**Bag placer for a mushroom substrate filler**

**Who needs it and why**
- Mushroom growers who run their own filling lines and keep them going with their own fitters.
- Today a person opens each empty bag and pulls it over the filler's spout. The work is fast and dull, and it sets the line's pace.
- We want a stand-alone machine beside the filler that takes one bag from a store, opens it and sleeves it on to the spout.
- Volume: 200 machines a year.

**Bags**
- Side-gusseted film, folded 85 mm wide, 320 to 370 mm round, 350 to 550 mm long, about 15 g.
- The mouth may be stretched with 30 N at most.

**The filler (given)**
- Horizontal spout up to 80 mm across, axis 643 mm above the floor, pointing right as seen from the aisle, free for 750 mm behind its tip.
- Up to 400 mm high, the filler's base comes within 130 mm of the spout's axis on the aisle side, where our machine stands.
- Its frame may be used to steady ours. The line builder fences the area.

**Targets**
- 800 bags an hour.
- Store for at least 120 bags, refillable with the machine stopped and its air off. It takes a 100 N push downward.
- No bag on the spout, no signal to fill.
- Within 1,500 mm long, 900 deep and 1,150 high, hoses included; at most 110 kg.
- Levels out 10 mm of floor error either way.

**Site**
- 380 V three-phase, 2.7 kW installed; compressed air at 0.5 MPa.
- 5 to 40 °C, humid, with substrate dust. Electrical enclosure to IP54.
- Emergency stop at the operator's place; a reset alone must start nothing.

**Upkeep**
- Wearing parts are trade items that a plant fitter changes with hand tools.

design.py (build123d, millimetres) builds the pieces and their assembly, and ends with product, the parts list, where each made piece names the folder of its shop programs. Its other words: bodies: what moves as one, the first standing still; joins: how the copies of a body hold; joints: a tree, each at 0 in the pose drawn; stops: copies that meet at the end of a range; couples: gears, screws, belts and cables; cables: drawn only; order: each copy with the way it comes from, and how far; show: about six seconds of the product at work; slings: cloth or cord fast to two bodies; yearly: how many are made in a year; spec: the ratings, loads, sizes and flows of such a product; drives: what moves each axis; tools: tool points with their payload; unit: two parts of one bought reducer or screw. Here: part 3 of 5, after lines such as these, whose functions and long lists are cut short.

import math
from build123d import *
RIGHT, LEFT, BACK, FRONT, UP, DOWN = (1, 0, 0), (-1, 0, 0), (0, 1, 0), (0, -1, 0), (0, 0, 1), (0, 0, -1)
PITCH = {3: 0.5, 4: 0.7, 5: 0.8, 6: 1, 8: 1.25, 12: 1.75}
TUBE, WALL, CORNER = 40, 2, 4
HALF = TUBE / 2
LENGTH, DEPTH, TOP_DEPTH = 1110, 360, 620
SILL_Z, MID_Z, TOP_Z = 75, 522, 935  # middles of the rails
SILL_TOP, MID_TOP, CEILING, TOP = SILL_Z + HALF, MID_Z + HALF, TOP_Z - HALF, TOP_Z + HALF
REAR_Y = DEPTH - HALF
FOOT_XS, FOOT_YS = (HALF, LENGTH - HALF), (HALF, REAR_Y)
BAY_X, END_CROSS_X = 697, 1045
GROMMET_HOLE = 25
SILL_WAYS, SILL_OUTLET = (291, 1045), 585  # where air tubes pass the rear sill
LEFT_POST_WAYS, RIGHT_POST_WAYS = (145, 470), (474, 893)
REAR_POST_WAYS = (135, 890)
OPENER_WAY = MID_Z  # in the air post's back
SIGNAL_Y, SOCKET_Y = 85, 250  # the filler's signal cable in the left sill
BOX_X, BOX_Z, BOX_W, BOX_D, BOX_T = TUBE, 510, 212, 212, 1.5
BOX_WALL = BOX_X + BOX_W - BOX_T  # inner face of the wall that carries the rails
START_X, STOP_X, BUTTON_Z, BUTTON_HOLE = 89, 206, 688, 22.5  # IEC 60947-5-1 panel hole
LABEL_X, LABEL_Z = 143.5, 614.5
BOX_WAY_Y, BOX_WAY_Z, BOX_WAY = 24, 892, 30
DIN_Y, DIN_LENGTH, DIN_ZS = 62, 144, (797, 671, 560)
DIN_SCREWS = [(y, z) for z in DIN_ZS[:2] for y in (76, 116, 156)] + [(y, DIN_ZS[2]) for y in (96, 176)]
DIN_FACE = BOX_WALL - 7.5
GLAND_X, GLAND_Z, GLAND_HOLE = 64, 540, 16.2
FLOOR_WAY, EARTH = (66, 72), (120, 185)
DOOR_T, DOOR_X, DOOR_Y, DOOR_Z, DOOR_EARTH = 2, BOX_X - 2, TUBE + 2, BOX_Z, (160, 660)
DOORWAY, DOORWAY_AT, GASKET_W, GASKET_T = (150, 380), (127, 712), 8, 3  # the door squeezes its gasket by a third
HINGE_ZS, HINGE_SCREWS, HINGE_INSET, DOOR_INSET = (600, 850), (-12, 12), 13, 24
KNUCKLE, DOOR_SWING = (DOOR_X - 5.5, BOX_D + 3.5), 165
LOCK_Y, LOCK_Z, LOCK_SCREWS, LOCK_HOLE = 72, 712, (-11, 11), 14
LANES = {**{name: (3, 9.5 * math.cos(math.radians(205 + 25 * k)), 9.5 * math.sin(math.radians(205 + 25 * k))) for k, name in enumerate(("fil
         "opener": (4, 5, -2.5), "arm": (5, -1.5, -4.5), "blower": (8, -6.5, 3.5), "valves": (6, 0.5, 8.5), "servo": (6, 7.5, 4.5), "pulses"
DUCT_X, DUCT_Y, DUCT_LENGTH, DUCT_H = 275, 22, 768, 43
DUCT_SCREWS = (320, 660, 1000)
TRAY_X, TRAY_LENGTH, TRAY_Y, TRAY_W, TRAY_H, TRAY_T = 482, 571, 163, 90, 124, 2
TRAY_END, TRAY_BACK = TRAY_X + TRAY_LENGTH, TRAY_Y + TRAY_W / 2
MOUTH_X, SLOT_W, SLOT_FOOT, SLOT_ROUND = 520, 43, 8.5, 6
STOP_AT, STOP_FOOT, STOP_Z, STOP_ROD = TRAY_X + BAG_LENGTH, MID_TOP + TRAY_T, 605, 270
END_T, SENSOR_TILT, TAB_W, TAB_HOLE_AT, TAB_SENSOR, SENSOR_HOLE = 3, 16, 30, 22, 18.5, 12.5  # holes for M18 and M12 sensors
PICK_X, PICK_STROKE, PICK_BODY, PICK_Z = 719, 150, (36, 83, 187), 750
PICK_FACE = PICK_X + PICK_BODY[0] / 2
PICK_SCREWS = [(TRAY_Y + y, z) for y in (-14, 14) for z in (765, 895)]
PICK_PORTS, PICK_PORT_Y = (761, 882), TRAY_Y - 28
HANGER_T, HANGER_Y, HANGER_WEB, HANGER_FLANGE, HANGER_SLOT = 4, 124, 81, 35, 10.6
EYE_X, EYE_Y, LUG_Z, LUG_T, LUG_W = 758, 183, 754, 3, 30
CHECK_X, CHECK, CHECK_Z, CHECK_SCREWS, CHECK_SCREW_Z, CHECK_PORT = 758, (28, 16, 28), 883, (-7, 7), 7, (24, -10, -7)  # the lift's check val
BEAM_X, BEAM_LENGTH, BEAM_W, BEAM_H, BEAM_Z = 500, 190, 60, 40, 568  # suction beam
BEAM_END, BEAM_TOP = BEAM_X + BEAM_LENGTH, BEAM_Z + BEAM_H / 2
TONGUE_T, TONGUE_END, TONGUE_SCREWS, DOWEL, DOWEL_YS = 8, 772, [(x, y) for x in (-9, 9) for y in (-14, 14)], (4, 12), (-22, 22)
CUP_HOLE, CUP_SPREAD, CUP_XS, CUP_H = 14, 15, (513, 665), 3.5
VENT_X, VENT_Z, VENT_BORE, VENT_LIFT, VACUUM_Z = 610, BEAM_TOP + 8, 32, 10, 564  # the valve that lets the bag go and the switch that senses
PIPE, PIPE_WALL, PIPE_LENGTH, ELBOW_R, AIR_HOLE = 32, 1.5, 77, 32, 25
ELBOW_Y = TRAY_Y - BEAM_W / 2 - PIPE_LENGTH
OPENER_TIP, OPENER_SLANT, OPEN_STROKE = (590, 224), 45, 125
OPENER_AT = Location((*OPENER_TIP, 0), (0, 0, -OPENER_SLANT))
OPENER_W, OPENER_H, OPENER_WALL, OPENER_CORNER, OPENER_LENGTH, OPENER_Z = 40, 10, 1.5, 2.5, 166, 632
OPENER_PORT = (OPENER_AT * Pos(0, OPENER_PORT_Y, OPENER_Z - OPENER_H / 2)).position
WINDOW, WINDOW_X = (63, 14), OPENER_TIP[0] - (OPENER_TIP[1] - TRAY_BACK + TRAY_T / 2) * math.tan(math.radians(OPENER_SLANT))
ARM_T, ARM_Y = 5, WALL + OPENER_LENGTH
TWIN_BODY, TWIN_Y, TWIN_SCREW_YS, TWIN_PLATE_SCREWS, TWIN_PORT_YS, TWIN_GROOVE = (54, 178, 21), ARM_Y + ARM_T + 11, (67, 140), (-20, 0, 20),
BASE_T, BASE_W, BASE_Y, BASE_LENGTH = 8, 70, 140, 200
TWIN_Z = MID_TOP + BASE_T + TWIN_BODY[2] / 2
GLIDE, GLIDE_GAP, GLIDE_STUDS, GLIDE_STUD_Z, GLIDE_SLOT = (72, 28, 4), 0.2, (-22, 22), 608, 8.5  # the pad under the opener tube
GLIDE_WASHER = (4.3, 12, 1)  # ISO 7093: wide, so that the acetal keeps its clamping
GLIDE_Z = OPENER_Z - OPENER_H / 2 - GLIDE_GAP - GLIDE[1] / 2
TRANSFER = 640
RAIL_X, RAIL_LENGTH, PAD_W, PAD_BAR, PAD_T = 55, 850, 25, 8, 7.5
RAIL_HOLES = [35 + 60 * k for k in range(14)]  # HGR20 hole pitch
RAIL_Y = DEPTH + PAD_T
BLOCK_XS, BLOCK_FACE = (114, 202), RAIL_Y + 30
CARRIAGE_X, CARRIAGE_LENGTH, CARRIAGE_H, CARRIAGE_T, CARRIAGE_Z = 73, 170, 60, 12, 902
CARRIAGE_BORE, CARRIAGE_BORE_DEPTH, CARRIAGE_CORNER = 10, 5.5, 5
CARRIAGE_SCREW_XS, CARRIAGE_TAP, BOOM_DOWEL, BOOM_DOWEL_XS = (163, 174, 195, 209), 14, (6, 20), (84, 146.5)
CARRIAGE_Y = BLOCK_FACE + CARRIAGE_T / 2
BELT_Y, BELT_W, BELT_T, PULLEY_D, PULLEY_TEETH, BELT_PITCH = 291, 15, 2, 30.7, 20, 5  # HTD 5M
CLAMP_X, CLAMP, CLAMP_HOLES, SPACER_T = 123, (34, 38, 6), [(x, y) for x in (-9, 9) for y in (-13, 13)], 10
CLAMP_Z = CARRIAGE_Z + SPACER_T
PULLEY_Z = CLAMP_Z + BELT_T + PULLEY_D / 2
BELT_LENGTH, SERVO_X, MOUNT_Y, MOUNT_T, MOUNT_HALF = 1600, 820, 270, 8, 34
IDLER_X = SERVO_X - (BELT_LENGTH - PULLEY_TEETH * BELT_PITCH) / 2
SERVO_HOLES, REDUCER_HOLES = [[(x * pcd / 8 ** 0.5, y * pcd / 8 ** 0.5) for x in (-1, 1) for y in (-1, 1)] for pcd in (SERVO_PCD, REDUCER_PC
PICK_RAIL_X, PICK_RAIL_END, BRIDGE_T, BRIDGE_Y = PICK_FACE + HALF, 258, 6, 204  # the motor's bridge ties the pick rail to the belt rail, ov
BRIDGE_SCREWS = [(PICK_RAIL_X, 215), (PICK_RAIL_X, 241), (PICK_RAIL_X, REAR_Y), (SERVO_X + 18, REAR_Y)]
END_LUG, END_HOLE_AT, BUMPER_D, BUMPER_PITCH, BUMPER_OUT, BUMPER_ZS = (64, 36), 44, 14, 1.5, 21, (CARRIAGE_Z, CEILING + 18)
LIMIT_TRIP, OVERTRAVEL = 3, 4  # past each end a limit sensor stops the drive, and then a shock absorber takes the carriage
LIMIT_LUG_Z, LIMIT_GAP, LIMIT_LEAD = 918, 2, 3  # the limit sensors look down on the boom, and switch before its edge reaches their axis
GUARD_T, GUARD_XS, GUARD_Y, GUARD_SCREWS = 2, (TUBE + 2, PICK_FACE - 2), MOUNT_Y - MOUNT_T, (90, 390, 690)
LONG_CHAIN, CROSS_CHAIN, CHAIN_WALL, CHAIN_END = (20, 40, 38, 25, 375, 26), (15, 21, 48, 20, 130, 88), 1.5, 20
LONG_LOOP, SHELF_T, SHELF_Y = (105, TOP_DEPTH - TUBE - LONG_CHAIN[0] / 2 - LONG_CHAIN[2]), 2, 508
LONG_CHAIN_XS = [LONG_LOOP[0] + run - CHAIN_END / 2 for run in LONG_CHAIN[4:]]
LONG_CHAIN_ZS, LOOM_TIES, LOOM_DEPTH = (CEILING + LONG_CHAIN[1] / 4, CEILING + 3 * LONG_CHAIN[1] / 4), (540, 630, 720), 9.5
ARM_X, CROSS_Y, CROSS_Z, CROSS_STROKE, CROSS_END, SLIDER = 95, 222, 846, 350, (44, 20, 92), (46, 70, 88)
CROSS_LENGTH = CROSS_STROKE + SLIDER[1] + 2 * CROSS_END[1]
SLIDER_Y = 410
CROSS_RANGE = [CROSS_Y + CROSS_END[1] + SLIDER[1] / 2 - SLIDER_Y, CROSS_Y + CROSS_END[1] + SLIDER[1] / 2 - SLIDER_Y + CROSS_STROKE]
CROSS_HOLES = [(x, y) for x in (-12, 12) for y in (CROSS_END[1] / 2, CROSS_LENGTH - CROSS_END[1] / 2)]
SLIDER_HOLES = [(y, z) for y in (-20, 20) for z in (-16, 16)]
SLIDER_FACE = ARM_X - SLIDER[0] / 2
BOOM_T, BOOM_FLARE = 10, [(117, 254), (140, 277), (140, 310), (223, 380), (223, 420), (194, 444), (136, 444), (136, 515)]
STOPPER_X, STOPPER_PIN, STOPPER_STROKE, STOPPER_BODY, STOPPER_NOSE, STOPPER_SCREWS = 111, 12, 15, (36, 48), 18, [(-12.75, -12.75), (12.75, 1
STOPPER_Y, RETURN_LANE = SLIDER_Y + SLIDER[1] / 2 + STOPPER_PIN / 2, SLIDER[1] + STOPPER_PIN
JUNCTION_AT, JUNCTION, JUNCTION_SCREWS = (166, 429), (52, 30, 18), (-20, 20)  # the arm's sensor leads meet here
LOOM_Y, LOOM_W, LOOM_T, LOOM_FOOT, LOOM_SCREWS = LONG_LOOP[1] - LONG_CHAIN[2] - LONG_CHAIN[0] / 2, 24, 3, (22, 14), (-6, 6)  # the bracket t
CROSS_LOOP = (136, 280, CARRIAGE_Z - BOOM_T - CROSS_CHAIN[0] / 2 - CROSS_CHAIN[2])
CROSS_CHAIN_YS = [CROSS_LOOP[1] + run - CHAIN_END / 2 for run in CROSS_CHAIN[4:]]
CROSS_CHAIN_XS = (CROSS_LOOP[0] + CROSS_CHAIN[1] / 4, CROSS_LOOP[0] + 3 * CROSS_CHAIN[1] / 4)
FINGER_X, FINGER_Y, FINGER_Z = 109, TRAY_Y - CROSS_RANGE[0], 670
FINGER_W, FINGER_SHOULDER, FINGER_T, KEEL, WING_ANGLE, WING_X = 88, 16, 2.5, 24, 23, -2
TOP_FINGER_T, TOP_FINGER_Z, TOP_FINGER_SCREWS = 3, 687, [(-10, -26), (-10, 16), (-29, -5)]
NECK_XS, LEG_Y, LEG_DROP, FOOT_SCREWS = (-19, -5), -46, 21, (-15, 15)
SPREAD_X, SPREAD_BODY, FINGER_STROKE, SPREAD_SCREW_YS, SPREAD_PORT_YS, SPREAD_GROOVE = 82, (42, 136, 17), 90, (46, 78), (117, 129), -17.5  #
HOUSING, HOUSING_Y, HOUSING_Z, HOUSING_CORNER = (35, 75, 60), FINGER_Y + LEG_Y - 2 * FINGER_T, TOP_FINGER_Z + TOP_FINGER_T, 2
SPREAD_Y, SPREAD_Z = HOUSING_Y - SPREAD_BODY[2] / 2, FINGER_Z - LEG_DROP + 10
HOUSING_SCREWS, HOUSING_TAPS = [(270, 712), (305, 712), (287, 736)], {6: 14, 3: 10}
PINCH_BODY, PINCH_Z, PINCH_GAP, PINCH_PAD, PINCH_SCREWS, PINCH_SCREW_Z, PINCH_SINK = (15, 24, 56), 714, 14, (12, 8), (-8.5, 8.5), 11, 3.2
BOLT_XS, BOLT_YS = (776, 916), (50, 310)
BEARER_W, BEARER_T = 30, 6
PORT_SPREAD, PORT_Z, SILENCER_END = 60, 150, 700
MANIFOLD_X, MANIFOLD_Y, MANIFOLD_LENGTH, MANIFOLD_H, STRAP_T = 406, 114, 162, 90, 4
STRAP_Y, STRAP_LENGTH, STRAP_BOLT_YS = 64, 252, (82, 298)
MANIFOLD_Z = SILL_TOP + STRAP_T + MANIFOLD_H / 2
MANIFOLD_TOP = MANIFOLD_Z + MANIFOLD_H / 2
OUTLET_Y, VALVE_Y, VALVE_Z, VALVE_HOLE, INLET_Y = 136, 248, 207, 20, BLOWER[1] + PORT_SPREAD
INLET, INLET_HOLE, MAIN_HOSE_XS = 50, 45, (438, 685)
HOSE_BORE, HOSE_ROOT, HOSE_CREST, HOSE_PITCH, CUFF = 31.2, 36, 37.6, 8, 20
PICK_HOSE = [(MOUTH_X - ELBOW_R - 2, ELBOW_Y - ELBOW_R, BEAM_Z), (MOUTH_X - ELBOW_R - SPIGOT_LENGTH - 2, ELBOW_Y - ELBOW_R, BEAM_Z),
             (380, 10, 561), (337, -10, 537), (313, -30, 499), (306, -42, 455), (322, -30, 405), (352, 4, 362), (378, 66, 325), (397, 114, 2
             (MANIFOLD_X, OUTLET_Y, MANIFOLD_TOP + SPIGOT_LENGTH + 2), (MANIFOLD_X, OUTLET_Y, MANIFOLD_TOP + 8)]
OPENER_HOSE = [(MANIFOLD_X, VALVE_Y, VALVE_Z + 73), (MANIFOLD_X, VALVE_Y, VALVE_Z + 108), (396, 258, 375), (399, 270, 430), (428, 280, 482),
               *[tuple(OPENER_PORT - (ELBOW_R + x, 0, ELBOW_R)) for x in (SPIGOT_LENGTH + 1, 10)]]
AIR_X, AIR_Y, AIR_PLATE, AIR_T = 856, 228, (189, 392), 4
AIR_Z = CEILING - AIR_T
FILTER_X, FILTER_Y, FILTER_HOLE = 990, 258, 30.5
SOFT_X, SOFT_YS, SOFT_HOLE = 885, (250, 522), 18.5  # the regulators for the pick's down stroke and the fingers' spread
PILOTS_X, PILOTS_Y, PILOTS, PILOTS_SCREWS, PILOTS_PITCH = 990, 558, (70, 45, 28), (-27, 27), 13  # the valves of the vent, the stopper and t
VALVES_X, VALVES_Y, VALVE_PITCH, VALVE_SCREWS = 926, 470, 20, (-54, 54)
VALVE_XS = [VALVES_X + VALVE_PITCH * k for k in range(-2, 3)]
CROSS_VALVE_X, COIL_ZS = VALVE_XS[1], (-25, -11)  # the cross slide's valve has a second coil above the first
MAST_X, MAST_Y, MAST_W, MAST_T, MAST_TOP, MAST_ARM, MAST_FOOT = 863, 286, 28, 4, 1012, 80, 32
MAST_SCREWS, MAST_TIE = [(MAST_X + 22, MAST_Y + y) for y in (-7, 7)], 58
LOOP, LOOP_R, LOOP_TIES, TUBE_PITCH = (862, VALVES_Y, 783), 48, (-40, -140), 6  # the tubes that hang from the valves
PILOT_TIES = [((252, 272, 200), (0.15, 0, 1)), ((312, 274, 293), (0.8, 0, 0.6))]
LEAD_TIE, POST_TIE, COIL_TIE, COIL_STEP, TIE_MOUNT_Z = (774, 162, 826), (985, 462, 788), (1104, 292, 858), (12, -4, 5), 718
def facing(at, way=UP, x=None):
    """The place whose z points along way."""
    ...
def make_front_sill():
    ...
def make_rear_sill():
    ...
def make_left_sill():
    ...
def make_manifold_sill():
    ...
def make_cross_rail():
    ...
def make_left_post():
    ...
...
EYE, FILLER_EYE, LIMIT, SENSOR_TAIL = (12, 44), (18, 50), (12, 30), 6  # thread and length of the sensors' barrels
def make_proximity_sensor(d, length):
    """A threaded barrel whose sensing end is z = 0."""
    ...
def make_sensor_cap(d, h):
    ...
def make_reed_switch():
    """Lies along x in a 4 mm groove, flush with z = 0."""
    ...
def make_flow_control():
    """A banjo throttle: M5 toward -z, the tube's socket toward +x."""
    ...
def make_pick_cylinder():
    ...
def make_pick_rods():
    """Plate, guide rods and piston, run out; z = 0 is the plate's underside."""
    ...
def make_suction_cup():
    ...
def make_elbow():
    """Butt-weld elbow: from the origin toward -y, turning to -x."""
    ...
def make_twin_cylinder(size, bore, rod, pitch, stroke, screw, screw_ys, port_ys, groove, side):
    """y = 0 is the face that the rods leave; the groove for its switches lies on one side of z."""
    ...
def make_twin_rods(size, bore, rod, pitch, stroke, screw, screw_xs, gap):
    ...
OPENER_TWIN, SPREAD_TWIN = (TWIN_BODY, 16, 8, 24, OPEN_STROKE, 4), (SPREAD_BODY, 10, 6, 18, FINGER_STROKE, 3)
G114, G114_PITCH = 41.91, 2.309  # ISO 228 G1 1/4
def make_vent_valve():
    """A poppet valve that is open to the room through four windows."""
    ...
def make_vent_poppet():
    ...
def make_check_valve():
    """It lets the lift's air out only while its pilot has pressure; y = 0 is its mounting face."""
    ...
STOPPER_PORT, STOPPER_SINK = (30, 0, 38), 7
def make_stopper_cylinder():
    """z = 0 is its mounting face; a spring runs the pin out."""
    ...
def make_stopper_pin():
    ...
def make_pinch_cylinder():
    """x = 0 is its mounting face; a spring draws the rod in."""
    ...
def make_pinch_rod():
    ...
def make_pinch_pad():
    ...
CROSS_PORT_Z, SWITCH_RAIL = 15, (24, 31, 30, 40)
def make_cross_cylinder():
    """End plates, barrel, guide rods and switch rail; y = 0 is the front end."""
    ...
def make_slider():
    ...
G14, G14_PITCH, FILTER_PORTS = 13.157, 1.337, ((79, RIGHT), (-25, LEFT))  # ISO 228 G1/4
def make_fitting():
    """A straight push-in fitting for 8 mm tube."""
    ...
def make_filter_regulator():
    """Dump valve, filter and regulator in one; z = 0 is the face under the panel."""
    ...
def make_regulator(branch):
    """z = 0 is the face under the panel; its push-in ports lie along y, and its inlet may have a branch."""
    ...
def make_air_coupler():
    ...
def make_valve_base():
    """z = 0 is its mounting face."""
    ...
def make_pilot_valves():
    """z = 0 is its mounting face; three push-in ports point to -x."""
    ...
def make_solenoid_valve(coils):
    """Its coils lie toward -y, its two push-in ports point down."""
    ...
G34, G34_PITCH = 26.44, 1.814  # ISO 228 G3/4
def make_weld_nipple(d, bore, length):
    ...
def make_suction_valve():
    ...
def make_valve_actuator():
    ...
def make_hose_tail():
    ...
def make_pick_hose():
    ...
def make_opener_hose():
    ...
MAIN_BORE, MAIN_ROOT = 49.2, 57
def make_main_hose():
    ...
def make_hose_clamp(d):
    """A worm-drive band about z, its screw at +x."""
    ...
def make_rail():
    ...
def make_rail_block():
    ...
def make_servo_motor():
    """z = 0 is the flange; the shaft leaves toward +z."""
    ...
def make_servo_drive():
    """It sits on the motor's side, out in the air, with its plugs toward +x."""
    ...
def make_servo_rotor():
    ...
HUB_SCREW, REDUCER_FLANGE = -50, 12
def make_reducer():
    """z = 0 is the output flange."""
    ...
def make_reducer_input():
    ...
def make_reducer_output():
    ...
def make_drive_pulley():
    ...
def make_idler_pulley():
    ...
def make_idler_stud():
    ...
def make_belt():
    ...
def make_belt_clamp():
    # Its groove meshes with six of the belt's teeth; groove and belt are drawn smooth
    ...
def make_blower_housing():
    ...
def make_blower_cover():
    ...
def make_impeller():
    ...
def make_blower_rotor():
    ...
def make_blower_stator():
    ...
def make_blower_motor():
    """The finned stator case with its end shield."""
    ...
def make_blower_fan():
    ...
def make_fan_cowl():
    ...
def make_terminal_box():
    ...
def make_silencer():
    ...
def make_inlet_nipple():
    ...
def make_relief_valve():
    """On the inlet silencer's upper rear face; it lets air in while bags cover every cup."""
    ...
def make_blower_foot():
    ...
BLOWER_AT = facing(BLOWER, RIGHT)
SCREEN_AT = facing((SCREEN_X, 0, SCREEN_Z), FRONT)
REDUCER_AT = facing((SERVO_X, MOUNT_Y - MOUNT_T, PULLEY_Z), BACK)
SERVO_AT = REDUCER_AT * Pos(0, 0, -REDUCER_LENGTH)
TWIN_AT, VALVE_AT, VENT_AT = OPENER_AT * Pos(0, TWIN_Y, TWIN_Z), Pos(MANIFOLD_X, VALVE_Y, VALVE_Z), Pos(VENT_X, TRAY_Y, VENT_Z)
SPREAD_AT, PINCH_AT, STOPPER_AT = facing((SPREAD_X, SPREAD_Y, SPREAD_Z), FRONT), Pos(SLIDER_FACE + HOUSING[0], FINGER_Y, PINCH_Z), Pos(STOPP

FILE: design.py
CHECK_AT, VACUUM_AT, PILOTS_AT = Pos(CHECK_X, HANGER_Y, CHECK_Z), facing((BEAM_END + TONGUE_T, TRAY_Y, VACUUM_Z), RIGHT), Pos(PILOTS_X, PILOTS_Y, AIR_Z)
REGULATORS = [Pos(SOFT_X, SOFT_YS[0], AIR_Z), facing((SOFT_X, SOFT_YS[1], AIR_Z), UP, BACK)]
LONG_CHAIN_AT, CROSS_CHAIN_AT = Pos(*LONG_LOOP, CEILING), facing(CROSS_LOOP, RIGHT)
END_FACES = [facing((CARRIAGE_X - OVERTRAVEL - BUMPER_OUT, CARRIAGE_Y, BUMPER_ZS[0]), RIGHT, DOWN),
             facing((CARRIAGE_X + CARRIAGE_LENGTH + TRANSFER + OVERTRAVEL + BUMPER_OUT, DEPTH + END_HOLE_AT, BUMPER_ZS[1]), LEFT)]
LIMIT_LUGS = [facing((x, TOP_DEPTH, LIMIT_LUG_Z), UP, BACK) for x in (ARM_X - CROSS_END[0] / 2 - LIMIT_TRIP - LIMIT_LEAD, ARM_X + CROSS_END[0] / 2 + TRANSFER + LIMIT_TRIP + LIMIT_LEAD)]
# Each sensor: the face of its bracket, the bracket's thickness, how far the barrel stands out, and the barrel. The first sees the pick head at the top.
# The second is parked on the tray's end, on a long lead; on site it goes to the filler, where it sees the bag clamp shut
SENSORS = [(facing((EYE_X, EYE_Y, LUG_Z), DOWN), LUG_T, 6, EYE),
           (facing(Vector(TRAY_END, TRAY_Y, MID_TOP) + TAB_HOLE + SENSOR_WAY * END_T / 2, tuple(SENSOR_WAY)), END_T, 15, FILLER_EYE),
           *[(lug * facing((LUG_REACH, 0, 0), DOWN), LUG_T, LIMIT_LUG_Z - CARRIAGE_Z - LIMIT_GAP, LIMIT) for lug in LIMIT_LUGS]]
SENSOR_FACES = [place * Pos(0, 0, out) for place, _, out, _ in SENSORS]
SENSOR_NUTS = [[place * Pos(0, 0, z) for z in (under, -t - under - NUT[d][1])] for (place, t, _, (d, _)), under in zip(SENSORS, (0, TOOTHED_T, 0, 0))]
EARTHS = [Pos(*EARTH, BOX_Z + BOX_T), facing((DOOR_X, *DOOR_EARTH), RIGHT, DOWN)]  # on the bare inner faces of the box's floor and the door
COUPLER_AT = facing((495, 160, 11), (-0.5, -0.866, 0), UP)

TUBE_WAYS = ([facing((x, DEPTH - TUBE, SILL_Z), FRONT) for x in SILL_WAYS] + [facing((SILL_OUTLET, REAR_Y, SILL_TOP)), facing((HALF, SIGNAL_Y, SILL_TOP))] + [facing((HALF, TUBE, z), BACK) for z in LEFT_POST_WAYS]
             + [facing((LENGTH - TUBE, HALF, z), LEFT) for z in RIGHT_POST_WAYS] + [facing((LENGTH - TUBE, REAR_Y, z), LEFT) for z in REAR_POST_WAYS]
             + [facing((FOOT_XS[1], DEPTH, OPENER_WAY), BACK)])
OPEN_ENDS = ([facing((x, y, SILL_Z), way) for y in FOOT_YS for x, way in ((0, LEFT), (LENGTH, RIGHT))]
             + [facing((x, HALF, TOP)) for x in FOOT_XS] + [facing((x, TOP_DEPTH, TOP_Z), BACK) for x in FOOT_XS] + [facing((PICK_RAIL_X, PICK_RAIL_END, TOP_Z), BACK)])
FEET = [(x, y) for y in FOOT_YS for x in FOOT_XS]
BLOWER_BOLTS = [(x, y) for x in BOLT_XS for y in BOLT_YS]
HINGE_LEVELS = [z + dz for z in HINGE_ZS for dz in HINGE_SCREWS]
THROTTLES = ([facing((PICK_X - PICK_BODY[0] / 2, PICK_PORT_Y, z), LEFT, way) for z, way in zip(PICK_PORTS, (UP, FRONT))]
             + [TWIN_AT * facing((TWIN_BODY[0] / 2, y, 0), RIGHT, BACK) for y in TWIN_PORT_YS]
             + [facing((ARM_X - CROSS_END[0] / 2, CROSS_Y + CROSS_LENGTH - CROSS_END[1] / 2, CROSS_Z + z), LEFT, BACK) for z in (-CROSS_PORT_Z, CROSS_PORT_Z)]
             + [SPREAD_AT * facing((SPREAD_BODY[0] / 2, y, 0), RIGHT, DOWN) for y in SPREAD_PORT_YS]
             + [VALVE_AT * facing((23, 58, 33), RIGHT, UP)])
REEDS = [facing((PICK_X + 9, TRAY_Y - PICK_BODY[1] / 2, PICK_Z + 22), FRONT, UP),
         *[TWIN_AT * facing((TWIN_GROOVE, y, TWIN_BODY[2] / 2), UP, FRONT) for y in (35, 35 + OPEN_STROKE)],
         *[facing((ARM_X + SWITCH_RAIL[1], SLIDER_Y + y, CROSS_Z + 35), RIGHT, FRONT if y < RETURN_LANE else BACK) for y in (CROSS_RANGE[0], 0, RETURN_LANE, CROSS_RANGE[1])],
         *[SPREAD_AT * facing((SPREAD_GROOVE, y, -SPREAD_BODY[2] / 2), DOWN, BACK) for y in (35, 35 + FINGER_STROKE)]]
# y, z, width, height, depth and poles of the devices on the rails in the box; the supply has 40 of air below it and 70 above
SUPPLY, PLC = (64, DIN_ZS[0], 40, 90, 100, 4), (105, DIN_ZS[0], 100, 100, 80, 16)
BREAKER, CONTACTOR = (64, DIN_ZS[1], 54, 80, 72, 3), (119, DIN_ZS[1], 45, 118, 86, 4)
SAFETY, RELAY, TERMINALS = (165, DIN_ZS[1], 22.5, 99, 112, 5), (188.5, DIN_ZS[1], 16, 76, 62, 2), (120, DIN_ZS[2], 74, 56, 52, 12)


def on_loop(angle, r=LOOP_R, y=0):
    return Vector(LOOP) + Vector(r * math.cos(math.radians(angle)), y, r * math.sin(math.radians(angle)))


def on_rail(y, z, *sizes):
    return Pos(DIN_FACE, y, z) * make_din_unit(*sizes)


if __name__ == "__main__":
    cross_rail, end_rail, bearer, end_lug = make_cross_rail(), make_end_rail(), make_bearer(), make_end_lug()
    sensor_lug, hose_spigot, manifold_cap, elbow = make_sensor_lug(), make_hose_spigot(), make_manifold_cap(), make_elbow()
    m3x20, m3x25, m4x12, m4x25, m4x30, m5x12, m5x16, m5x50 = [make_cap_screw(*size) for size in ((3, 20), (3, 25), (4, 12), (4, 25), (4, 30), (5, 12), (5, 16), (5, 50))]
    m6x16, m6x20, m8x16, countersunk = *[make_cap_screw(*size) for size in ((6, 16), (6, 20), (8, 16))], make_countersunk_screw(10)
    button_m3x6, button_m3, button_m4x6, button_m4 = [make_button_screw(*size) for size in ((3, 6), (3, 8), (4, 6), (4, 8))]
    tapping, hex_bolt, stud, ring_lug, star_washer = make_tapping_screw(9.5), make_hex_bolt(8, 5.3, 25), make_stud(12), make_ring_lug(), make_ring(4.3, 8, SMALL_WASHER_T)
    m4_nut, m4_lock_nut, m8_lock_nut, m8_weld_nut, m18_nut = make_nut(4, *NUT[4]), make_lock_nut(4, 5), make_lock_nut(8, 9.2), make_nut(8, *M8_WELD_NUT), make_nut(18, *NUT[18])
    wide_washer, m6_washer, m14_nut, rivet_nut, pad_stud = make_ring(*GLIDE_WASHER), make_ring(6.4, 12, WASHER_T), make_nut(14, *NUT[14]), make_rivet_nut(), make_stud(15)
    m8_nut, thin_nut, weld_nut, washer, clinch_nut = make_nut(8, *NUT[8]), make_nut(12, *NUT[12]), make_nut(12, 19, 10), make_ring(8.4, 16, WASHER_T), make_clinch_nut()
    foot, end_cap, grommet, bumper = make_foot(), make_end_cap(), make_grommet(GROMMET_HOLE, WALL), make_bumper()
    screen_clamp, button_body, contact_block, din_rail = make_screen_clamp(), make_button_body(), make_contact_block(), make_din_rail()
    hinge_leaf, door_leaf, limit_sensor, reed, loom_tie = make_hinge_leaf(), make_door_leaf(), make_proximity_sensor(*LIMIT), make_reed_switch(), make_cable_tie(TUBE + 3, TUBE + LOOM_DEPTH)
    throttle, cup, solenoid, rail_block, silencer = make_flow_control(), make_suction_cup(), make_solenoid_valve(coils=1), make_rail_block(), make_silencer()
    hose_clamp, main_clamp, toothed_washer = make_hose_clamp(HOSE_ROOT), make_hose_clamp(MAIN_ROOT), make_toothed_washer()
    fitting, loop_tie, pilot_tie = make_fitting(), *[make_cable_tie(w * TUBE_PITCH - 0.2, (w + 1) * TUBE_PITCH - 0.4) for w in (2, 1)]

    assembly = Compound(children=[
        Pos(0, HALF, SILL_Z) * make_front_sill(),  # Front sill-1
        Pos(0, REAR_Y, SILL_Z) * make_rear_sill(),  # Rear sill-1
        Pos(HALF, TUBE, SILL_Z) * make_left_sill(),  # Left sill-1
        Pos(MANIFOLD_X, TUBE, SILL_Z) * make_manifold_sill(),  # Manifold sill-1
        *[Pos(x, TUBE, z) * cross_rail for x, z in ((FOOT_XS[1], SILL_Z), (BAY_X, MID_Z), (END_CROSS_X, MID_Z))],  # Cross rail
        Pos(PICK_RAIL_X, TUBE, TOP_Z) * make_pick_rail(),  # Pick rail-1
        Pos(HALF, HALF, SILL_TOP) * make_left_post(),  # Left post-1
        Pos(FOOT_XS[1], HALF, SILL_TOP) * make_right_post(),  # Right post-1
        Pos(HALF, REAR_Y, SILL_TOP) * make_rear_post(),  # Rear post-1
        Pos(FOOT_XS[1], REAR_Y, SILL_TOP) * make_air_post(),  # Air post-1
        Pos(BAY_X, HALF, SILL_TOP) * make_bay_post(),  # Bay post-1
        Pos(BAY_X - HALF, HALF, MID_Z) * make_bay_rail(),  # Bay rail-1
        Pos(TUBE, REAR_Y, MID_Z) * make_long_rail(),  # Long rail-1
        Pos(TUBE, TOP_DEPTH - HALF, TOP_Z) * make_chain_rail(),  # Chain rail-1
        Pos(TUBE, REAR_Y, TOP_Z) * make_belt_rail(),  # Belt rail-1
        Pos(TUBE, HALF, TOP_Z) * make_duct_rail(),  # Duct rail-1
        *[Pos(x, TUBE, TOP_Z) * end_rail for x in FOOT_XS],  # End rail
        *[Pos(x, TUBE, SILL_TOP - BEARER_T) * bearer for x in BOLT_XS],  # Bearer
        facing((RAIL_X, DEPTH, TOP_Z), BACK) * make_rail_pad(),  # Rail pad-1
        facing((SERVO_X, MOUNT_Y, PULLEY_Z), FRONT) * make_motor_plate(),  # Motor plate-1
        Pos(0, 0, TOP) * make_motor_bridge(),  # Motor bridge-1
        *[Pos(x, y, TOP) * rivet_nut for x, y in BRIDGE_SCREWS],  # Rivet nut
        *[Pos(x, y, TOP + BRIDGE_T) * m6x16 for x, y in BRIDGE_SCREWS],  # Bridge screw
        facing((TUBE, MOUNT_Y, PULLEY_Z), FRONT) * make_idler_lug(),  # Idler lug-1
        Pos(0, GUARD_Y, TOP) * make_belt_lid(),  # Belt lid-1
        *[Pos(x, REAR_Y, TOP + GUARD_T) * tapping for x in GUARD_SCREWS],  # Lid screw
        *[face * Pos(0, 0, -MOUNT_T) * end_lug for face in END_FACES],  # End lug
        Pos(TUBE + CORNER, SHELF_Y, CEILING - SHELF_T) * make_chain_shelf(),  # Chain shelf-1
        Pos(AIR_X, AIR_Y, AIR_Z) * make_air_plate(),  # Air plate-1
        *[Location((x, y, SILL_Z - HALF + WALL), (0, 0, 30)) * weld_nut for x, y in FEET],  # Weld nut
        *[Pos(x, y, 0) * foot for x, y in FEET],  # Foot
        *[facing((x, y, SILL_Z - HALF), DOWN) * thin_nut for x, y in FEET],  # Foot nut
        *[place * end_cap for place in OPEN_ENDS],  # End cap
        *[place * grommet for place in TUBE_WAYS],  # Grommet
        facing((0, SOCKET_Y, SILL_Z), LEFT) * make_filler_socket(),  # Filler socket-1

        Pos(BOX_X, 0, BOX_Z) * make_box_shell(),  # Box shell-1
        facing((BOX_X, BOX_D, BOX_Z), FRONT) * make_box_back(),  # Box back-1
        Pos(BOX_X, 0, CEILING - BOX_T) * make_box_roof(),  # Box roof-1
        Pos(BOX_X, 0, BOX_Z) * make_box_floor(),  # Box floor-1
        facing((BOX_X, TUBE, BOX_Z + BOX_T), RIGHT) * make_door_frame(),  # Door frame-1
        facing((BOX_X + BOX_W, BOX_WAY_Y, BOX_WAY_Z), RIGHT) * make_membrane_grommet(LANES.values()),  # Box grommet-1
        facing((*FLOOR_WAY, BOX_Z), DOWN) * make_membrane_grommet([(5, 0, 0)]),  # Floor grommet-1
        facing((GLAND_X, BOX_D, GLAND_Z), BACK) * make_gland(),  # Mains gland-1
        facing((GLAND_X, BOX_D - BOX_T, GLAND_Z), FRONT) * make_nut(16, *NUT[16]),  # Gland nut-1
        *[place * Pos(0, 0, -t) * stud for place, t in zip(EARTHS, (BOX_T, DOOR_T))],  # Earth stud
        *[place * ring_lug for place in EARTHS],  # Earth lug
        *[place * Pos(0, 0, SMALL_WASHER_T) * star_washer for place in EARTHS],  # Earth washer
        *[place * Pos(0, 0, 2 * SMALL_WASHER_T) * m4_nut for place in EARTHS],  # Earth nut
        SCREEN_AT * make_screen_case(),  # Touchscreen-1
        SCREEN_AT * make_screen_glass(),  # Screen glass-1
        *[SCREEN_AT * Location((x, 68.5 * side, 0), (0, 0, 90 - 90 * side)) * screen_clamp for x, side in SCREEN_CLAMPS],  # Screen clamp
        facing((START_X, 0, BUTTON_Z), FRONT) * button_body,  # Start button-1
        facing((START_X, 0, BUTTON_Z), FRONT) * make_start_cap(),  # Start cap-1
        facing((STOP_X, 0, BUTTON_Z), FRONT) * button_body,  # Stop button-1
        facing((STOP_X, 0, BUTTON_Z), FRONT) * make_stop_cap(),  # Stop mushroom-1
        *[facing((x, BOX_T, BUTTON_Z), BACK) * contact_block for x in (START_X, STOP_X)],  # Contact block
        facing((LABEL_X, 0, LABEL_Z), FRONT) * make_label(),  # Warning label-1
        *[Pos(DIN_FACE, DIN_Y, z) * din_rail for z in DIN_ZS],  # DIN rail
        *[facing((BOX_WALL - 1, y, z), LEFT) * tapping for y, z in DIN_SCREWS],  # DIN screw
        on_rail(*PLC),  # PLC-1
        on_rail(*BREAKER),  # Breaker-1
        on_rail(*CONTACTOR),  # Contactor-1
        on_rail(*SAFETY),  # Safety relay-1
        on_rail(*RELAY),  # Interface relay-1
        on_rail(*SUPPLY),  # Power supply-1
        on_rail(*TERMINALS),  # Terminal strip-1
        facing((DOOR_X - DOOR_T, DOOR_Y, DOOR_Z), RIGHT) * make_door(),  # Door-1
        facing((DOOR_X, *DOORWAY_AT), RIGHT) * make_door_gasket(),  # Door gasket-1
        *[Pos(*KNUCKLE, z) * hinge_leaf for z in HINGE_ZS],  # Hinge leaf
        *[Pos(*KNUCKLE, z) * door_leaf for z in HINGE_ZS],  # Door leaf
        *[facing((BOX_X + HINGE_INSET, BOX_D - BOX_T, z), FRONT) * clinch_nut for z in HINGE_LEVELS],  # Box clinch nut
        *[facing((BOX_X + HINGE_INSET, BOX_D + 1.5, z), BACK) * button_m4x6 for z in HINGE_LEVELS],  # Hinge screw
        *[facing((DOOR_X, BOX_D - DOOR_INSET, z), RIGHT) * clinch_nut for z in HINGE_LEVELS],  # Door clinch nut
        *[facing((DOOR_X - DOOR_T - 1.5, BOX_D - DOOR_INSET, z), LEFT) * button_m4x6 for z in HINGE_LEVELS],  # Door screw
        Pos(DOOR_X, LOCK_Y, LOCK_Z) * make_lock_body(),  # Lock body-1
        Pos(DOOR_X, LOCK_Y, LOCK_Z) * make_lock_cam(),  # Lock cam-1
        *[facing((DOOR_X - DOOR_T, LOCK_Y, LOCK_Z + z), LEFT) * button_m4 for z in LOCK_SCREWS],  # Lock screw
        Pos(DUCT_X, DUCT_Y, CEILING) * make_duct(),  # Wire duct-1
        Pos(DUCT_X + 3, DUCT_Y, CEILING - DUCT_H) * make_duct_cover(),  # Duct cover-1
        *[facing((x, DUCT_Y, CEILING - 2), DOWN) * tapping for x in DUCT_SCREWS],  # Duct screw

        Pos(TRAY_X, TRAY_Y, MID_TOP) * make_tray(),  # Tray-1
        facing((TRAY_X, TRAY_BACK, MID_TOP), FRONT) * make_tray_back(),  # Tray back-1
        facing((TRAY_X - TRAY_T, TRAY_Y, MID_TOP), RIGHT) * make_tray_end(),  # Tray end-1
        Pos(TRAY_END, TRAY_Y, MID_TOP) * make_sensor_end(),  # Sensor end-1
        Pos(STOP_AT, TRAY_Y, STOP_FOOT) * make_back_stop(),  # Back stop-1
        facing((STOP_AT + TRAY_T, TRAY_Y, STOP_Z), RIGHT) * m8_weld_nut,  # Back stop weld nut-1
        facing((STOP_AT + 1, TRAY_Y, STOP_Z), LEFT) * make_rod(),  # Back stop screw-1
        facing((STOP_AT + TRAY_T + M8_WELD_NUT[1], TRAY_Y, STOP_Z), RIGHT) * make_nut(8, *M8_THIN_NUT),  # Stop lock nut-1
        *[facing((x, TRAY_Y, STOP_Z), RIGHT) * m8_nut for x in (TRAY_END - NUT[8][1], TRAY_END + END_T)],  # Back stop nut
        SENSOR_FACES[0] * make_proximity_sensor(*EYE),  # Proximity sensor-1
        SENSOR_FACES[0] * make_sensor_cap(11.6, 8),  # Sensor cap-1
        SENSOR_FACES[1] * make_proximity_sensor(*FILLER_EYE),  # Filler sensor-1
        SENSOR_FACES[1] * make_sensor_cap(17.6, 10),  # Filler sensor cap-1
        *[face * limit_sensor for face in SENSOR_FACES[2:]],  # Limit sensor
        *[place * thin_nut for k in (0, 2, 3) for place in SENSOR_NUTS[k]],  # Sensor nut
        *[place * m18_nut for place in SENSOR_NUTS[1]],  # Filler sensor nut
        *[SENSORS[1][0] * Pos(0, 0, z) * toothed_washer for z in (0, -END_T - TOOTHED_T)],  # Sensor washer
        *[place * reed for place in REEDS],  # Reed switch
        *[place * throttle for place in THROTTLES],  # Flow control

        Pos(PICK_FACE, HANGER_Y, PICK_Z) * make_pick_hanger(),  # Pick hanger-1
        *[place * sensor_lug for place in (Pos(PICK_FACE + HANGER_T, EYE_Y, LUG_Z), *LIMIT_LUGS)],  # Sensor lug
        Pos(PICK_X, TRAY_Y, PICK_Z) * make_pick_cylinder(),  # Pick cylinder-1
        Pos(PICK_X, TRAY_Y, BEAM_TOP) * make_pick_rods(),  # Pick rods-1
        *[facing((PICK_FACE + HANGER_T, y, z), RIGHT) * m6_washer for y, z in PICK_SCREWS],  # Pick washer
        *[facing((PICK_FACE + HANGER_T + WASHER_T, y, z), RIGHT) * m6x16 for y, z in PICK_SCREWS],  # Pick screw
        CHECK_AT * make_check_valve(),  # Check valve-1
        *[CHECK_AT * facing((x, -CHECK[1], CHECK_SCREW_Z), FRONT) * m3x20 for x in CHECK_SCREWS],  # Check screw
        Pos(BEAM_X, TRAY_Y, BEAM_Z) * make_suction_beam(),  # Suction beam-1
        facing((BEAM_X - WALL, TRAY_Y, BEAM_Z), RIGHT) * make_beam_cap(),  # Beam cap-1
        facing((BEAM_END, TRAY_Y, BEAM_Z), RIGHT) * make_beam_end(),  # Beam end-1
        Pos(PICK_X, TRAY_Y, BEAM_TOP - TONGUE_T) * make_beam_tongue(),  # Beam tongue-1
        facing((MOUTH_X, TRAY_Y - BEAM_W / 2, BEAM_Z), FRONT) * make_suction_pipe(),  # Suction pipe-1
        Pos(MOUTH_X, ELBOW_Y, BEAM_Z) * elbow,  # Elbow-1
        facing((MOUTH_X - ELBOW_R, ELBOW_Y - ELBOW_R, BEAM_Z), LEFT) * hose_spigot,  # Hose spigot-1
        Pos(PICK_X, TRAY_Y + DOWEL_YS[0], BEAM_TOP - TONGUE_T) * make_dowel(*DOWEL),  # Beam dowel-1
        facing((PICK_X, TRAY_Y + DOWEL_YS[1], BEAM_TOP - TONGUE_T), UP, BACK) * make_diamond_pin(*DOWEL, TONGUE_T),  # Beam diamond pin-1
        *[facing((PICK_X + x, TRAY_Y + y, BEAM_TOP - TONGUE_T), DOWN) * m5x16 for x, y in TONGUE_SCREWS],  # Beam screw
        *[Pos(x, TRAY_Y + y, BEAM_Z - BEAM_H / 2) * cup for x in CUP_XS for y in (-CUP_SPREAD, CUP_SPREAD)],  # Suction cup
        Pos(VENT_X, TRAY_Y, BEAM_TOP) * make_weld_nipple(G114, VENT_BORE, 20),  # Vent nipple-1
        VENT_AT * make_vent_valve(),  # Vent valve-1
        VENT_AT * make_vent_poppet(),  # Vent poppet-1
        VACUUM_AT * make_vacuum_switch(),  # Vacuum switch-1

        OPENER_AT * Pos(0, BASE_Y, MID_TOP) * make_opener_base(),  # Opener base-1
        TWIN_AT * make_twin_cylinder(*OPENER_TWIN, TWIN_SCREW_YS, TWIN_PORT_YS, TWIN_GROOVE, 1),  # Opener cylinder-1
        TWIN_AT * make_twin_rods(*OPENER_TWIN, TWIN_PLATE_SCREWS, 3),  # Opener rods-1
        *[TWIN_AT * Pos(0, y, TWIN_BODY[2] / 2) * m4x30 for y in TWIN_SCREW_YS],  # Opener screw
        OPENER_AT * facing((0, ARM_Y + ARM_T, TWIN_Z), FRONT) * make_opener_arm(),  # Opener arm-1
        *[OPENER_AT * facing((x, ARM_Y, TWIN_Z), FRONT) * m4x12 for x in TWIN_PLATE_SCREWS],  # Arm screw
        OPENER_AT * Pos(0, WALL, OPENER_Z) * make_opener_tube(),  # Opener tube-1
        OPENER_AT * facing((0, 0, OPENER_Z), BACK) * make_opener_cap(),  # Opener cap-1
        facing(OPENER_PORT, FRONT) * elbow,  # Elbow-2
        facing(OPENER_PORT - (ELBOW_R, 0, ELBOW_R), LEFT) * hose_spigot,  # Hose spigot-2
        facing((WINDOW_X, TRAY_BACK + GLIDE[2], GLIDE_Z), FRONT) * make_opener_pad(),  # Opener pad-1
        *[facing((WINDOW_X + x, TRAY_BACK - TRAY_T, GLIDE_STUD_Z), BACK) * pad_stud for x in GLIDE_STUDS],  # Pad stud
        *[facing((WINDOW_X + x, TRAY_BACK + GLIDE[2], GLIDE_STUD_Z), BACK) * wide_washer for x in GLIDE_STUDS],  # Pad washer
        *[facing((WINDOW_X + x, TRAY_BACK + GLIDE[2] + GLIDE_WASHER[2], GLIDE_STUD_Z), BACK) * m4_lock_nut for x in GLIDE_STUDS],  # Pad nut

        Pos(MANIFOLD_X, MANIFOLD_Y, MANIFOLD_Z) * make_manifold(),  # Manifold-1
        *[facing((MANIFOLD_X, y, MANIFOLD_Z), BACK) * manifold_cap for y in (MANIFOLD_Y - WALL, MANIFOLD_Y + MANIFOLD_LENGTH)],  # Manifold cap
        Pos(MANIFOLD_X, STRAP_Y, SILL_TOP) * make_manifold_strap(),  # Manifold strap-1
        Pos(MANIFOLD_X, OUTLET_Y, MANIFOLD_TOP) * hose_spigot,  # Hose spigot-3
        facing((MANIFOLD_X + HALF, INLET_Y, PORT_Z), RIGHT) * make_inlet_spigot(),  # Inlet spigot-1
        Pos(MANIFOLD_X, VALVE_Y, MANIFOLD_TOP) * make_weld_nipple(G34, VALVE_HOLE, 30),  # Weld nipple-1
        VALVE_AT * make_suction_valve(),  # Suction valve-1
        VALVE_AT * make_valve_actuator(),  # Valve actuator-1
        VALVE_AT * Pos(0, 0, 66) * make_hose_tail(),  # Hose tail-1
        *[Pos(MANIFOLD_X, y, SILL_TOP + STRAP_T) * washer for y in STRAP_BOLT_YS],  # Strap washer
        *[Pos(MANIFOLD_X, y, SILL_TOP + STRAP_T + WASHER_T) * m8x16 for y in STRAP_BOLT_YS],  # Strap screw
        *[facing((MANIFOLD_X, y, SILL_TOP - WALL), DOWN) * m8_weld_nut for y in STRAP_BOLT_YS],  # Strap nut
        Pos(PICK_HOSE[0]) * make_pick_hose(),  # Pick hose-1
        Pos(OPENER_HOSE[0]) * make_opener_hose(),  # Opener hose-1

        facing((MAIN_HOSE_XS[0], INLET_Y, PORT_Z), RIGHT) * make_main_hose(),  # Main hose-1
        facing(PICK_HOSE[0], LEFT, DOWN) * Pos(0, 0, CUFF / 2) * hose_clamp,  # Hose clamp-1
        facing(PICK_HOSE[-1], UP, RIGHT) * Pos(0, 0, CUFF / 2) * hose_clamp,  # Hose clamp-2
        facing(OPENER_HOSE[0], UP, (0.6, -0.8, 0)) * Pos(0, 0, CUFF / 2) * hose_clamp,  # Hose clamp-3
        facing(OPENER_HOSE[-1], LEFT, BACK) * Pos(0, 0, CUFF - 6) * hose_clamp,  # Hose clamp-4
        *[facing((x, INLET_Y, PORT_Z), RIGHT, way) * main_clamp for x, way in ((MAIN_HOSE_XS[0] + CUFF / 2, BACK), (MAIN_HOSE_XS[1] - CUFF / 2, UP))],  # Main clamp

        BLOWER_AT * make_blower_housing(),  # Blower housing-1
        BLOWER_AT * make_blower_cover(),  # Blower cover-1
        BLOWER_AT * make_impeller(),  # Impeller-1
        BLOWER_AT * make_blower_motor(),  # Blower motor-1
        BLOWER_AT * make_blower_stator(),  # Blower stator-1
        BLOWER_AT * make_blower_rotor(),  # Blower rotor-1
        BLOWER_AT * Pos(0, 0, -100) * make_ring(25.04, 52, 15),  # Drive end bearing-1
        BLOWER_AT * Pos(0, 0, -250) * make_ring(20.04, 47, 14),  # Fan end bearing-1
        BLOWER_AT * make_blower_fan(),  # Blower fan-1
        BLOWER_AT * make_fan_cowl(),  # Fan cowl-1
        BLOWER_AT * make_terminal_box(),  # Terminal box-1
        *[BLOWER_AT * Pos(x, 0, 0) * silencer for x in (-PORT_SPREAD, PORT_SPREAD)],  # Silencer
        BLOWER_AT * Pos(PORT_SPREAD, 0, 0) * make_inlet_nipple(),  # Inlet nipple-1
        BLOWER_AT * make_relief_valve(),  # Relief valve-1
        BLOWER_AT * make_blower_foot(),  # Blower foot-1
        *[facing((x, y, SILL_TOP - BEARER_T), DOWN) * hex_bolt for x, y in BLOWER_BOLTS],  # Blower bolt
        *[Pos(x, y, SILL_TOP + 3) * washer for x, y in BLOWER_BOLTS],  # Blower washer
        *[Pos(x, y, SILL_TOP + 3 + WASHER_T) * m8_lock_nut for x, y in BLOWER_BOLTS],  # Blower nut

        Pos(FILTER_X, FILTER_Y, AIR_Z) * make_filter_regulator(),  # Filter regulator-1
        *[facing((FILTER_X + x, FILTER_Y, AIR_Z - 24), way) * fitting for x, way in FILTER_PORTS],  # Air fitting
        Pos(FILTER_X, FILTER_Y, CEILING) * make_nut(30, 36, 7),  # Regulator nut-1
        Pos(VALVES_X, VALVES_Y, AIR_Z) * make_valve_base(),  # Valve base-1
        *[Pos(x, VALVES_Y, AIR_Z - 20) * solenoid for x in VALVE_XS if x != CROSS_VALVE_X],  # Solenoid valve
        Pos(CROSS_VALVE_X, VALVES_Y, AIR_Z - 20) * make_solenoid_valve(coils=2),  # Cross valve-1
        PILOTS_AT * make_pilot_valves(),  # Pilot valves-1
        REGULATORS[0] * make_regulator(branch=True),  # Pick regulator-1
        REGULATORS[1] * make_regulator(branch=False),  # Finger regulator-1
        *[Pos(SOFT_X, y, CEILING) * m18_nut for y in SOFT_YS],  # Pick regulator nut
        COUPLER_AT * make_air_coupler(),  # Air coupler-1
        *[Pos(VALVES_X + x, VALVES_Y, CEILING) * m5x12 for x in VALVE_SCREWS],  # Valve screw
        *[Pos(PILOTS_X + x, PILOTS_Y, CEILING) * m5x12 for x in PILOTS_SCREWS],  # Valve screw
        Pos(MAST_X, MAST_Y, CEILING) * make_tube_mast(),  # Tube mast-1
        *[facing((x, y, AIR_Z), DOWN) * m4x12 for x, y in MAST_SCREWS],  # Mast screw
        *[Pos(x, y, CEILING + MAST_T) * m4_nut for x, y in MAST_SCREWS],  # Mast nut
        facing((MAST_X + MAST_TIE + 11.5, MAST_Y, MAST_TOP - 6), FRONT) * make_cable_tie(22, 14),  # Mast tie-1
        *[facing(on_loop(a), tuple(on_loop(a + 90) - Vector(LOOP)), BACK) * loop_tie for a in LOOP_TIES],  # Loop tie
        facing(POST_TIE, RIGHT, UP) * loop_tie,  # Loop tie-3
        *[facing(at, way, BACK) * pilot_tie for at, way in PILOT_TIES],  # Pilot tie
        facing(LEAD_TIE, UP, BACK) * make_cable_tie(6.4, 7.4),  # Lead tie-1
        facing(Vector(COIL_TIE) + Vector(COIL_STEP) / 2, (0.35, 0.94, 0), (0.35, -0.13, -0.93)) * make_cable_tie(7.8, 21.4),  # Coil tie-1
        facing((FOOT_XS[1], DEPTH - TUBE, TIE_MOUNT_Z), FRONT) * Rot(0, 0, -25) * make_tie_mount(),  # Tie mount-1
        *[facing((x, TOP_DEPTH - HALF - LOOM_DEPTH / 2, TOP_Z + 1.5), RIGHT, DOWN) * loom_tie for x in LOOM_TIES],  # Loom tie

        Pos(RAIL_X, RAIL_Y, TOP_Z) * make_rail(),  # Profile rail-1
        *[facing((RAIL_X + x, RAIL_Y + 9, TOP_Z), BACK) * m5x16 for x in RAIL_HOLES],  # Rail screw
        *[Pos(x, RAIL_Y, TOP_Z) * rail_block for x in BLOCK_XS],  # Rail block
        *[face * bumper for face in END_FACES],  # Bumper
        *[face * facing((0, 0, -MOUNT_T), DOWN) * m14_nut for face in END_FACES],  # Bumper nut
        REDUCER_AT * make_reducer(),  # Reducer-1
        REDUCER_AT * make_reducer_input(),  # Reducer input-1
        REDUCER_AT * make_reducer_output(),  # Reducer output-1
        REDUCER_AT * facing((0, -12, HUB_SCREW), FRONT) * make_set_screw(4, 5),  # Hub screw-1
        SERVO_AT * make_servo_motor(),  # Servo motor-1
        SERVO_AT * make_servo_drive(),  # Servo drive-1
        SERVO_AT * make_servo_rotor(),  # Servo rotor-1
        *[SERVO_AT * facing((x, y, -8), DOWN) * m5x16 for x, y in SERVO_HOLES],  # Servo screw
        *[REDUCER_AT * Pos(x, y, MOUNT_T) * m5x16 for x, y in REDUCER_HOLES],  # Reducer screw
        facing((SERVO_X, BELT_Y, PULLEY_Z), BACK) * make_drive_pulley(),  # Drive pulley-1
        facing((SERVO_X, BELT_Y - 14.5, PULLEY_Z - 12), DOWN) * make_set_screw(4, 5),  # Pulley screw-1
        facing((IDLER_X, MOUNT_Y, PULLEY_Z), BACK) * make_idler_stud(),  # Idler stud-1
        facing((IDLER_X, BELT_Y, PULLEY_Z), BACK) * make_idler_pulley(),  # Idler pulley-1
        facing((IDLER_X, MOUNT_Y - MOUNT_T, PULLEY_Z), FRONT) * washer,  # Idler washer-1
        facing((IDLER_X, MOUNT_Y - MOUNT_T - WASHER_T, PULLEY_Z), FRONT) * make_cap_screw(8, 20),  # Idler screw-1
        Pos((IDLER_X + SERVO_X) / 2, BELT_Y, PULLEY_Z) * make_belt(),  # Belt-1

        facing((CARRIAGE_X, BLOCK_FACE + CARRIAGE_T, CARRIAGE_Z), FRONT) * make_carriage(),  # Carriage-1
        *[facing((CARRIAGE_X + x, BLOCK_FACE + CARRIAGE_T - CARRIAGE_BORE_DEPTH, CARRIAGE_Z + z), BACK) * m5x12 for x, z in CARRIAGE_HOLES],  # Block screw
        Pos(ARM_X, CROSS_Y, CARRIAGE_Z - BOOM_T) * make_boom(),  # Boom-1
        *[facing((x, CARRIAGE_Y, CARRIAGE_Z - BOOM_T), DOWN) * m6x20 for x in CARRIAGE_SCREW_XS],  # Boom screw
        Pos(BOOM_DOWEL_XS[0], CARRIAGE_Y, CARRIAGE_Z - BOOM_T) * make_dowel(*BOOM_DOWEL),  # Boom dowel-1
        facing((BOOM_DOWEL_XS[1], CARRIAGE_Y, CARRIAGE_Z + BOOM_DOWEL[1] - BOOM_T), DOWN) * make_diamond_pin(*BOOM_DOWEL, BOOM_DOWEL[1] - BOOM_T),  # Boom diamond pin-1
        Pos(CLAMP_X, BELT_Y, CARRIAGE_Z) * make_belt_spacer(),  # Belt spacer-1
        Pos(CLAMP_X, BELT_Y, CLAMP_Z) * make_belt_clamp(),  # Belt clamp-1
        *[Pos(CLAMP_X + x, BELT_Y + y, CLAMP_Z + CLAMP[2]) * m4x25 for x, y in CLAMP_HOLES],  # Belt screw
        Pos(ARM_X, CROSS_Y, CROSS_Z) * make_cross_cylinder(),  # Cross cylinder-1
        *[Pos(ARM_X + x, CROSS_Y + y, CARRIAGE_Z) * m6x20 for x, y in CROSS_HOLES],  # Cross screw
        Pos(ARM_X, SLIDER_Y, CROSS_Z) * make_slider(),  # Slider-1
        STOPPER_AT * make_stopper_cylinder(),  # Stopper cylinder-1
        STOPPER_AT * make_stopper_pin(),  # Stopper pin-1
        *[STOPPER_AT * Pos(x, y, STOPPER_BODY[1] - STOPPER_SINK) * m5x50 for x, y in STOPPER_SCREWS],  # Stopper screw
        Pos(*JUNCTION_AT, CARRIAGE_Z) * make_junction_box(),  # Junction box-1
        *[Pos(JUNCTION_AT[0] + x, JUNCTION_AT[1], CARRIAGE_Z + JUNCTION[2]) * m3x25 for x in JUNCTION_SCREWS],  # Junction screw
        Pos(LONG_CHAIN_XS[1], LOOM_Y, CARRIAGE_Z) * make_loom_bracket(),  # Loom bracket-1
        *[Pos(LONG_CHAIN_XS[1] + x, LOOM_Y + LOOM_FOOT[1], CARRIAGE_Z + LOOM_T) * m4x12 for x in LOOM_SCREWS],  # Loom screw
        LONG_CHAIN_AT * make_energy_chain(*LONG_CHAIN),  # Long chain-1
        *[facing((LONG_CHAIN_XS[0], TOP_DEPTH - TUBE - CHAIN_WALL, z), FRONT) * tapping for z in LONG_CHAIN_ZS],  # Anchor screw
        *[facing((LONG_CHAIN_XS[1], LOOM_Y + CHAIN_WALL, z), BACK) * button_m3x6 for z in LONG_CHAIN_ZS],  # Chain screw
        CROSS_CHAIN_AT * make_energy_chain(*CROSS_CHAIN),  # Cross chain-1
        *[facing((x, CROSS_CHAIN_YS[0], CARRIAGE_Z - BOOM_T - CHAIN_WALL), DOWN) * button_m3x6 for x in CROSS_CHAIN_XS],  # Chain screw
        *[Pos(x, CROSS_CHAIN_YS[1], CHEEK_SHELF + CHAIN_WALL) * button_m3x6 for x in CROSS_CHAIN_XS],  # Chain screw

        Pos(CHEEK_X, SLIDER_Y, CROSS_Z) * make_cheek(),  # Cheek-1
        *[facing((CHEEK_X, SLIDER_Y + y, CROSS_Z + z), LEFT) * m6x16 for y, z in SLIDER_HOLES],  # Cheek screw
        *[facing((CHEEK_X, y, z), LEFT) * m6_washer for y, z in HOUSING_SCREWS],  # Cheek washer
        *[facing((CHEEK_X - WASHER_T, y, z), LEFT) * m6x16 for y, z in HOUSING_SCREWS],  # Cheek screw
        Pos(SLIDER_FACE, HOUSING_Y, HOUSING_Z) * make_finger_housing(),  # Finger housing-1
        Pos(FINGER_X, FINGER_Y, TOP_FINGER_Z) * make_top_finger(),  # Top finger-1
        *[facing((FINGER_X + x, FINGER_Y + y, TOP_FINGER_Z), DOWN) * countersunk for x, y in TOP_FINGER_SCREWS],  # Top finger screw
        SPREAD_AT * make_twin_cylinder(*SPREAD_TWIN, SPREAD_SCREW_YS, SPREAD_PORT_YS, SPREAD_GROOVE, -1),  # Finger cylinder-1
        SPREAD_AT * make_twin_rods(*SPREAD_TWIN, FOOT_SCREWS, 2),  # Finger rod-1
        *[SPREAD_AT * Pos(0, y, SPREAD_BODY[2] / 2) * m3x25 for y in SPREAD_SCREW_YS],  # Spread screw
        Pos(FINGER_X, FINGER_Y, FINGER_Z) * make_finger(),  # Finger-1
        *[facing((SPREAD_X + x, SPREAD_Y, FINGER_Z - LEG_DROP - FINGER_T), DOWN) * button_m3 for x in FOOT_SCREWS],  # Finger screw
        PINCH_AT * make_pinch_cylinder(),  # Pinch cylinder-1
        PINCH_AT * Pos(PINCH_BODY[0] / 2, 0, 0) * make_pinch_rod(),  # Pinch rod-1
        PINCH_AT * Pos(PINCH_BODY[0] / 2, 0, HOUSING_Z + PINCH_GAP - PINCH_Z) * make_pinch_pad(),  # Pinch pad-1
        *[PINCH_AT * facing((PINCH_BODY[0] - PINCH_SINK, y, PINCH_SCREW_Z), RIGHT) * m3x20 for y in PINCH_SCREWS],  # Pinch screw
    ])


# ---- The product

GREY, STAINLESS, ALUMINIUM, SILVER, BLACK = "#666a73 paint", "stainless steel", "aluminium", "#cdced0 paint", "black plastic"
S235, DC01, S304, AL6061, AL5052, POM = "mild steel S235", "steel DC01", "stainless steel 304", "aluminium 6061-T6", "aluminium 5052-H32", "acetal (POM)"


def each(name, *numbers):
    """The copies of a piece: each(name, 3) is the first three, each(name, 2, 4) the second to the fourth."""
    return [f"{name}-{k}" for k in range(*([1] * (len(numbers) == 1)), *numbers[:-1], numbers[-1] + 1)]


def thread(d, start, way, length, male=False, pitch=None):
    return {"male": male, "d": d, "pitch": pitch or PITCH[d], "from": list(start), "to": list(Vector(start) + Vector(way) * length)}


def made(name, material=S235, finish=GREY, threads=()):
    return {name: {"folder": name.lower().replace(" ", "_"), "material": material, "finish": finish, **({"threads": list(threads)} if threads else {})}}


def bought(name, what, finish, material, grams, threads=(), **more):
    return {name: {"bought": what, "finish": finish, "material": material, "grams": grams, **({"threads": list(threads)} if threads else {}), **more}}


def standard(what, *names, finish=None):
    return {name: {"bought": what, **({"finish": finish} if finish else {})} for name in names}


def put(copies, way=UP, travel=60, **more):
    return {"put": [copies] if isinstance(copies, str) else copies, "from": list(way), "travel": travel, **more}


def led(copies, *moves):
    return {"put": [copies] if isinstance(copies, str) else copies, "path": [list(m) for m in moves]}


def group(name, first, *steps):
    return {"group": name, "steps": [{"put": [first] if isinstance(first, str) else first}, *steps]}


def joined(kind, copy, *others):
    return [[copy, other, kind] for other in others]


BLOWER_UNIT = "side channel blower with 2.2 kW 380 V motor, 2850 rpm, G2 ports and relief valve"
PICK_UNIT, TWIN_UNIT = "guided pneumatic cylinder 20 x 150, three rods", "twin-rod pneumatic cylinder 16 x 125"
CROSS_UNIT, FINGER_UNIT = "rodless pneumatic cylinder 20 x 350, magnetically coupled, with guide rods", "twin-rod pneumatic cylinder 10 x 90"
STOPPER_UNIT, PINCH_UNIT = "pneumatic stopper cylinder 20 x 15, spring-extended, with a urethane-clad pin", "free-mount pneumatic cylinder 10 x 15, spring return"
SERVO_UNIT = "integrated AC servo motor 400 W 230 V 3000 rpm 1.27 N m, 17-bit encoder, 60 flange, its drive 2.8 A and 8.4 A peak with limit inputs and safe torque off"
REDUCER_UNIT, VENT_UNIT = "planetary reducer 3:1, round, 60 across", "2/2 poppet valve G1 1/4 with its pneumatic cylinder 20 x 10, shut by a spring"
VALVES_UNIT, SUCTION_UNIT = "valve island 24 V, four 5/2 solenoid valves with spring return and one 5/3 with pressure centre, 2.5 W a coil", "air-piloted 2/2 brass valve G3/4"
SCREEN_UNIT, SENSOR_UNIT = "7-inch touchscreen 24 V 5 W", "inductive proximity sensor M12, 4 mm, 24 V PNP"
FILLER_SENSOR_UNIT, LIMIT_UNIT = "inductive proximity sensor M18, 8 mm, 24 V PNP", "inductive proximity sensor M12, short and flush, 4 mm on any metal, 24 V PNP"
START_UNIT, STOP_UNIT = "22 mm push button head, yellow", "22 mm emergency stop head, 40 mm mushroom"
HINGE_UNIT, LOCK_UNIT, IDLER_UNIT = "corner hinge 40 mm", "cam lock with square key and friction spring", "idler pulley HTD 5M 20 teeth on a stud, two sealed bearings"
FLOW_PORT = 6
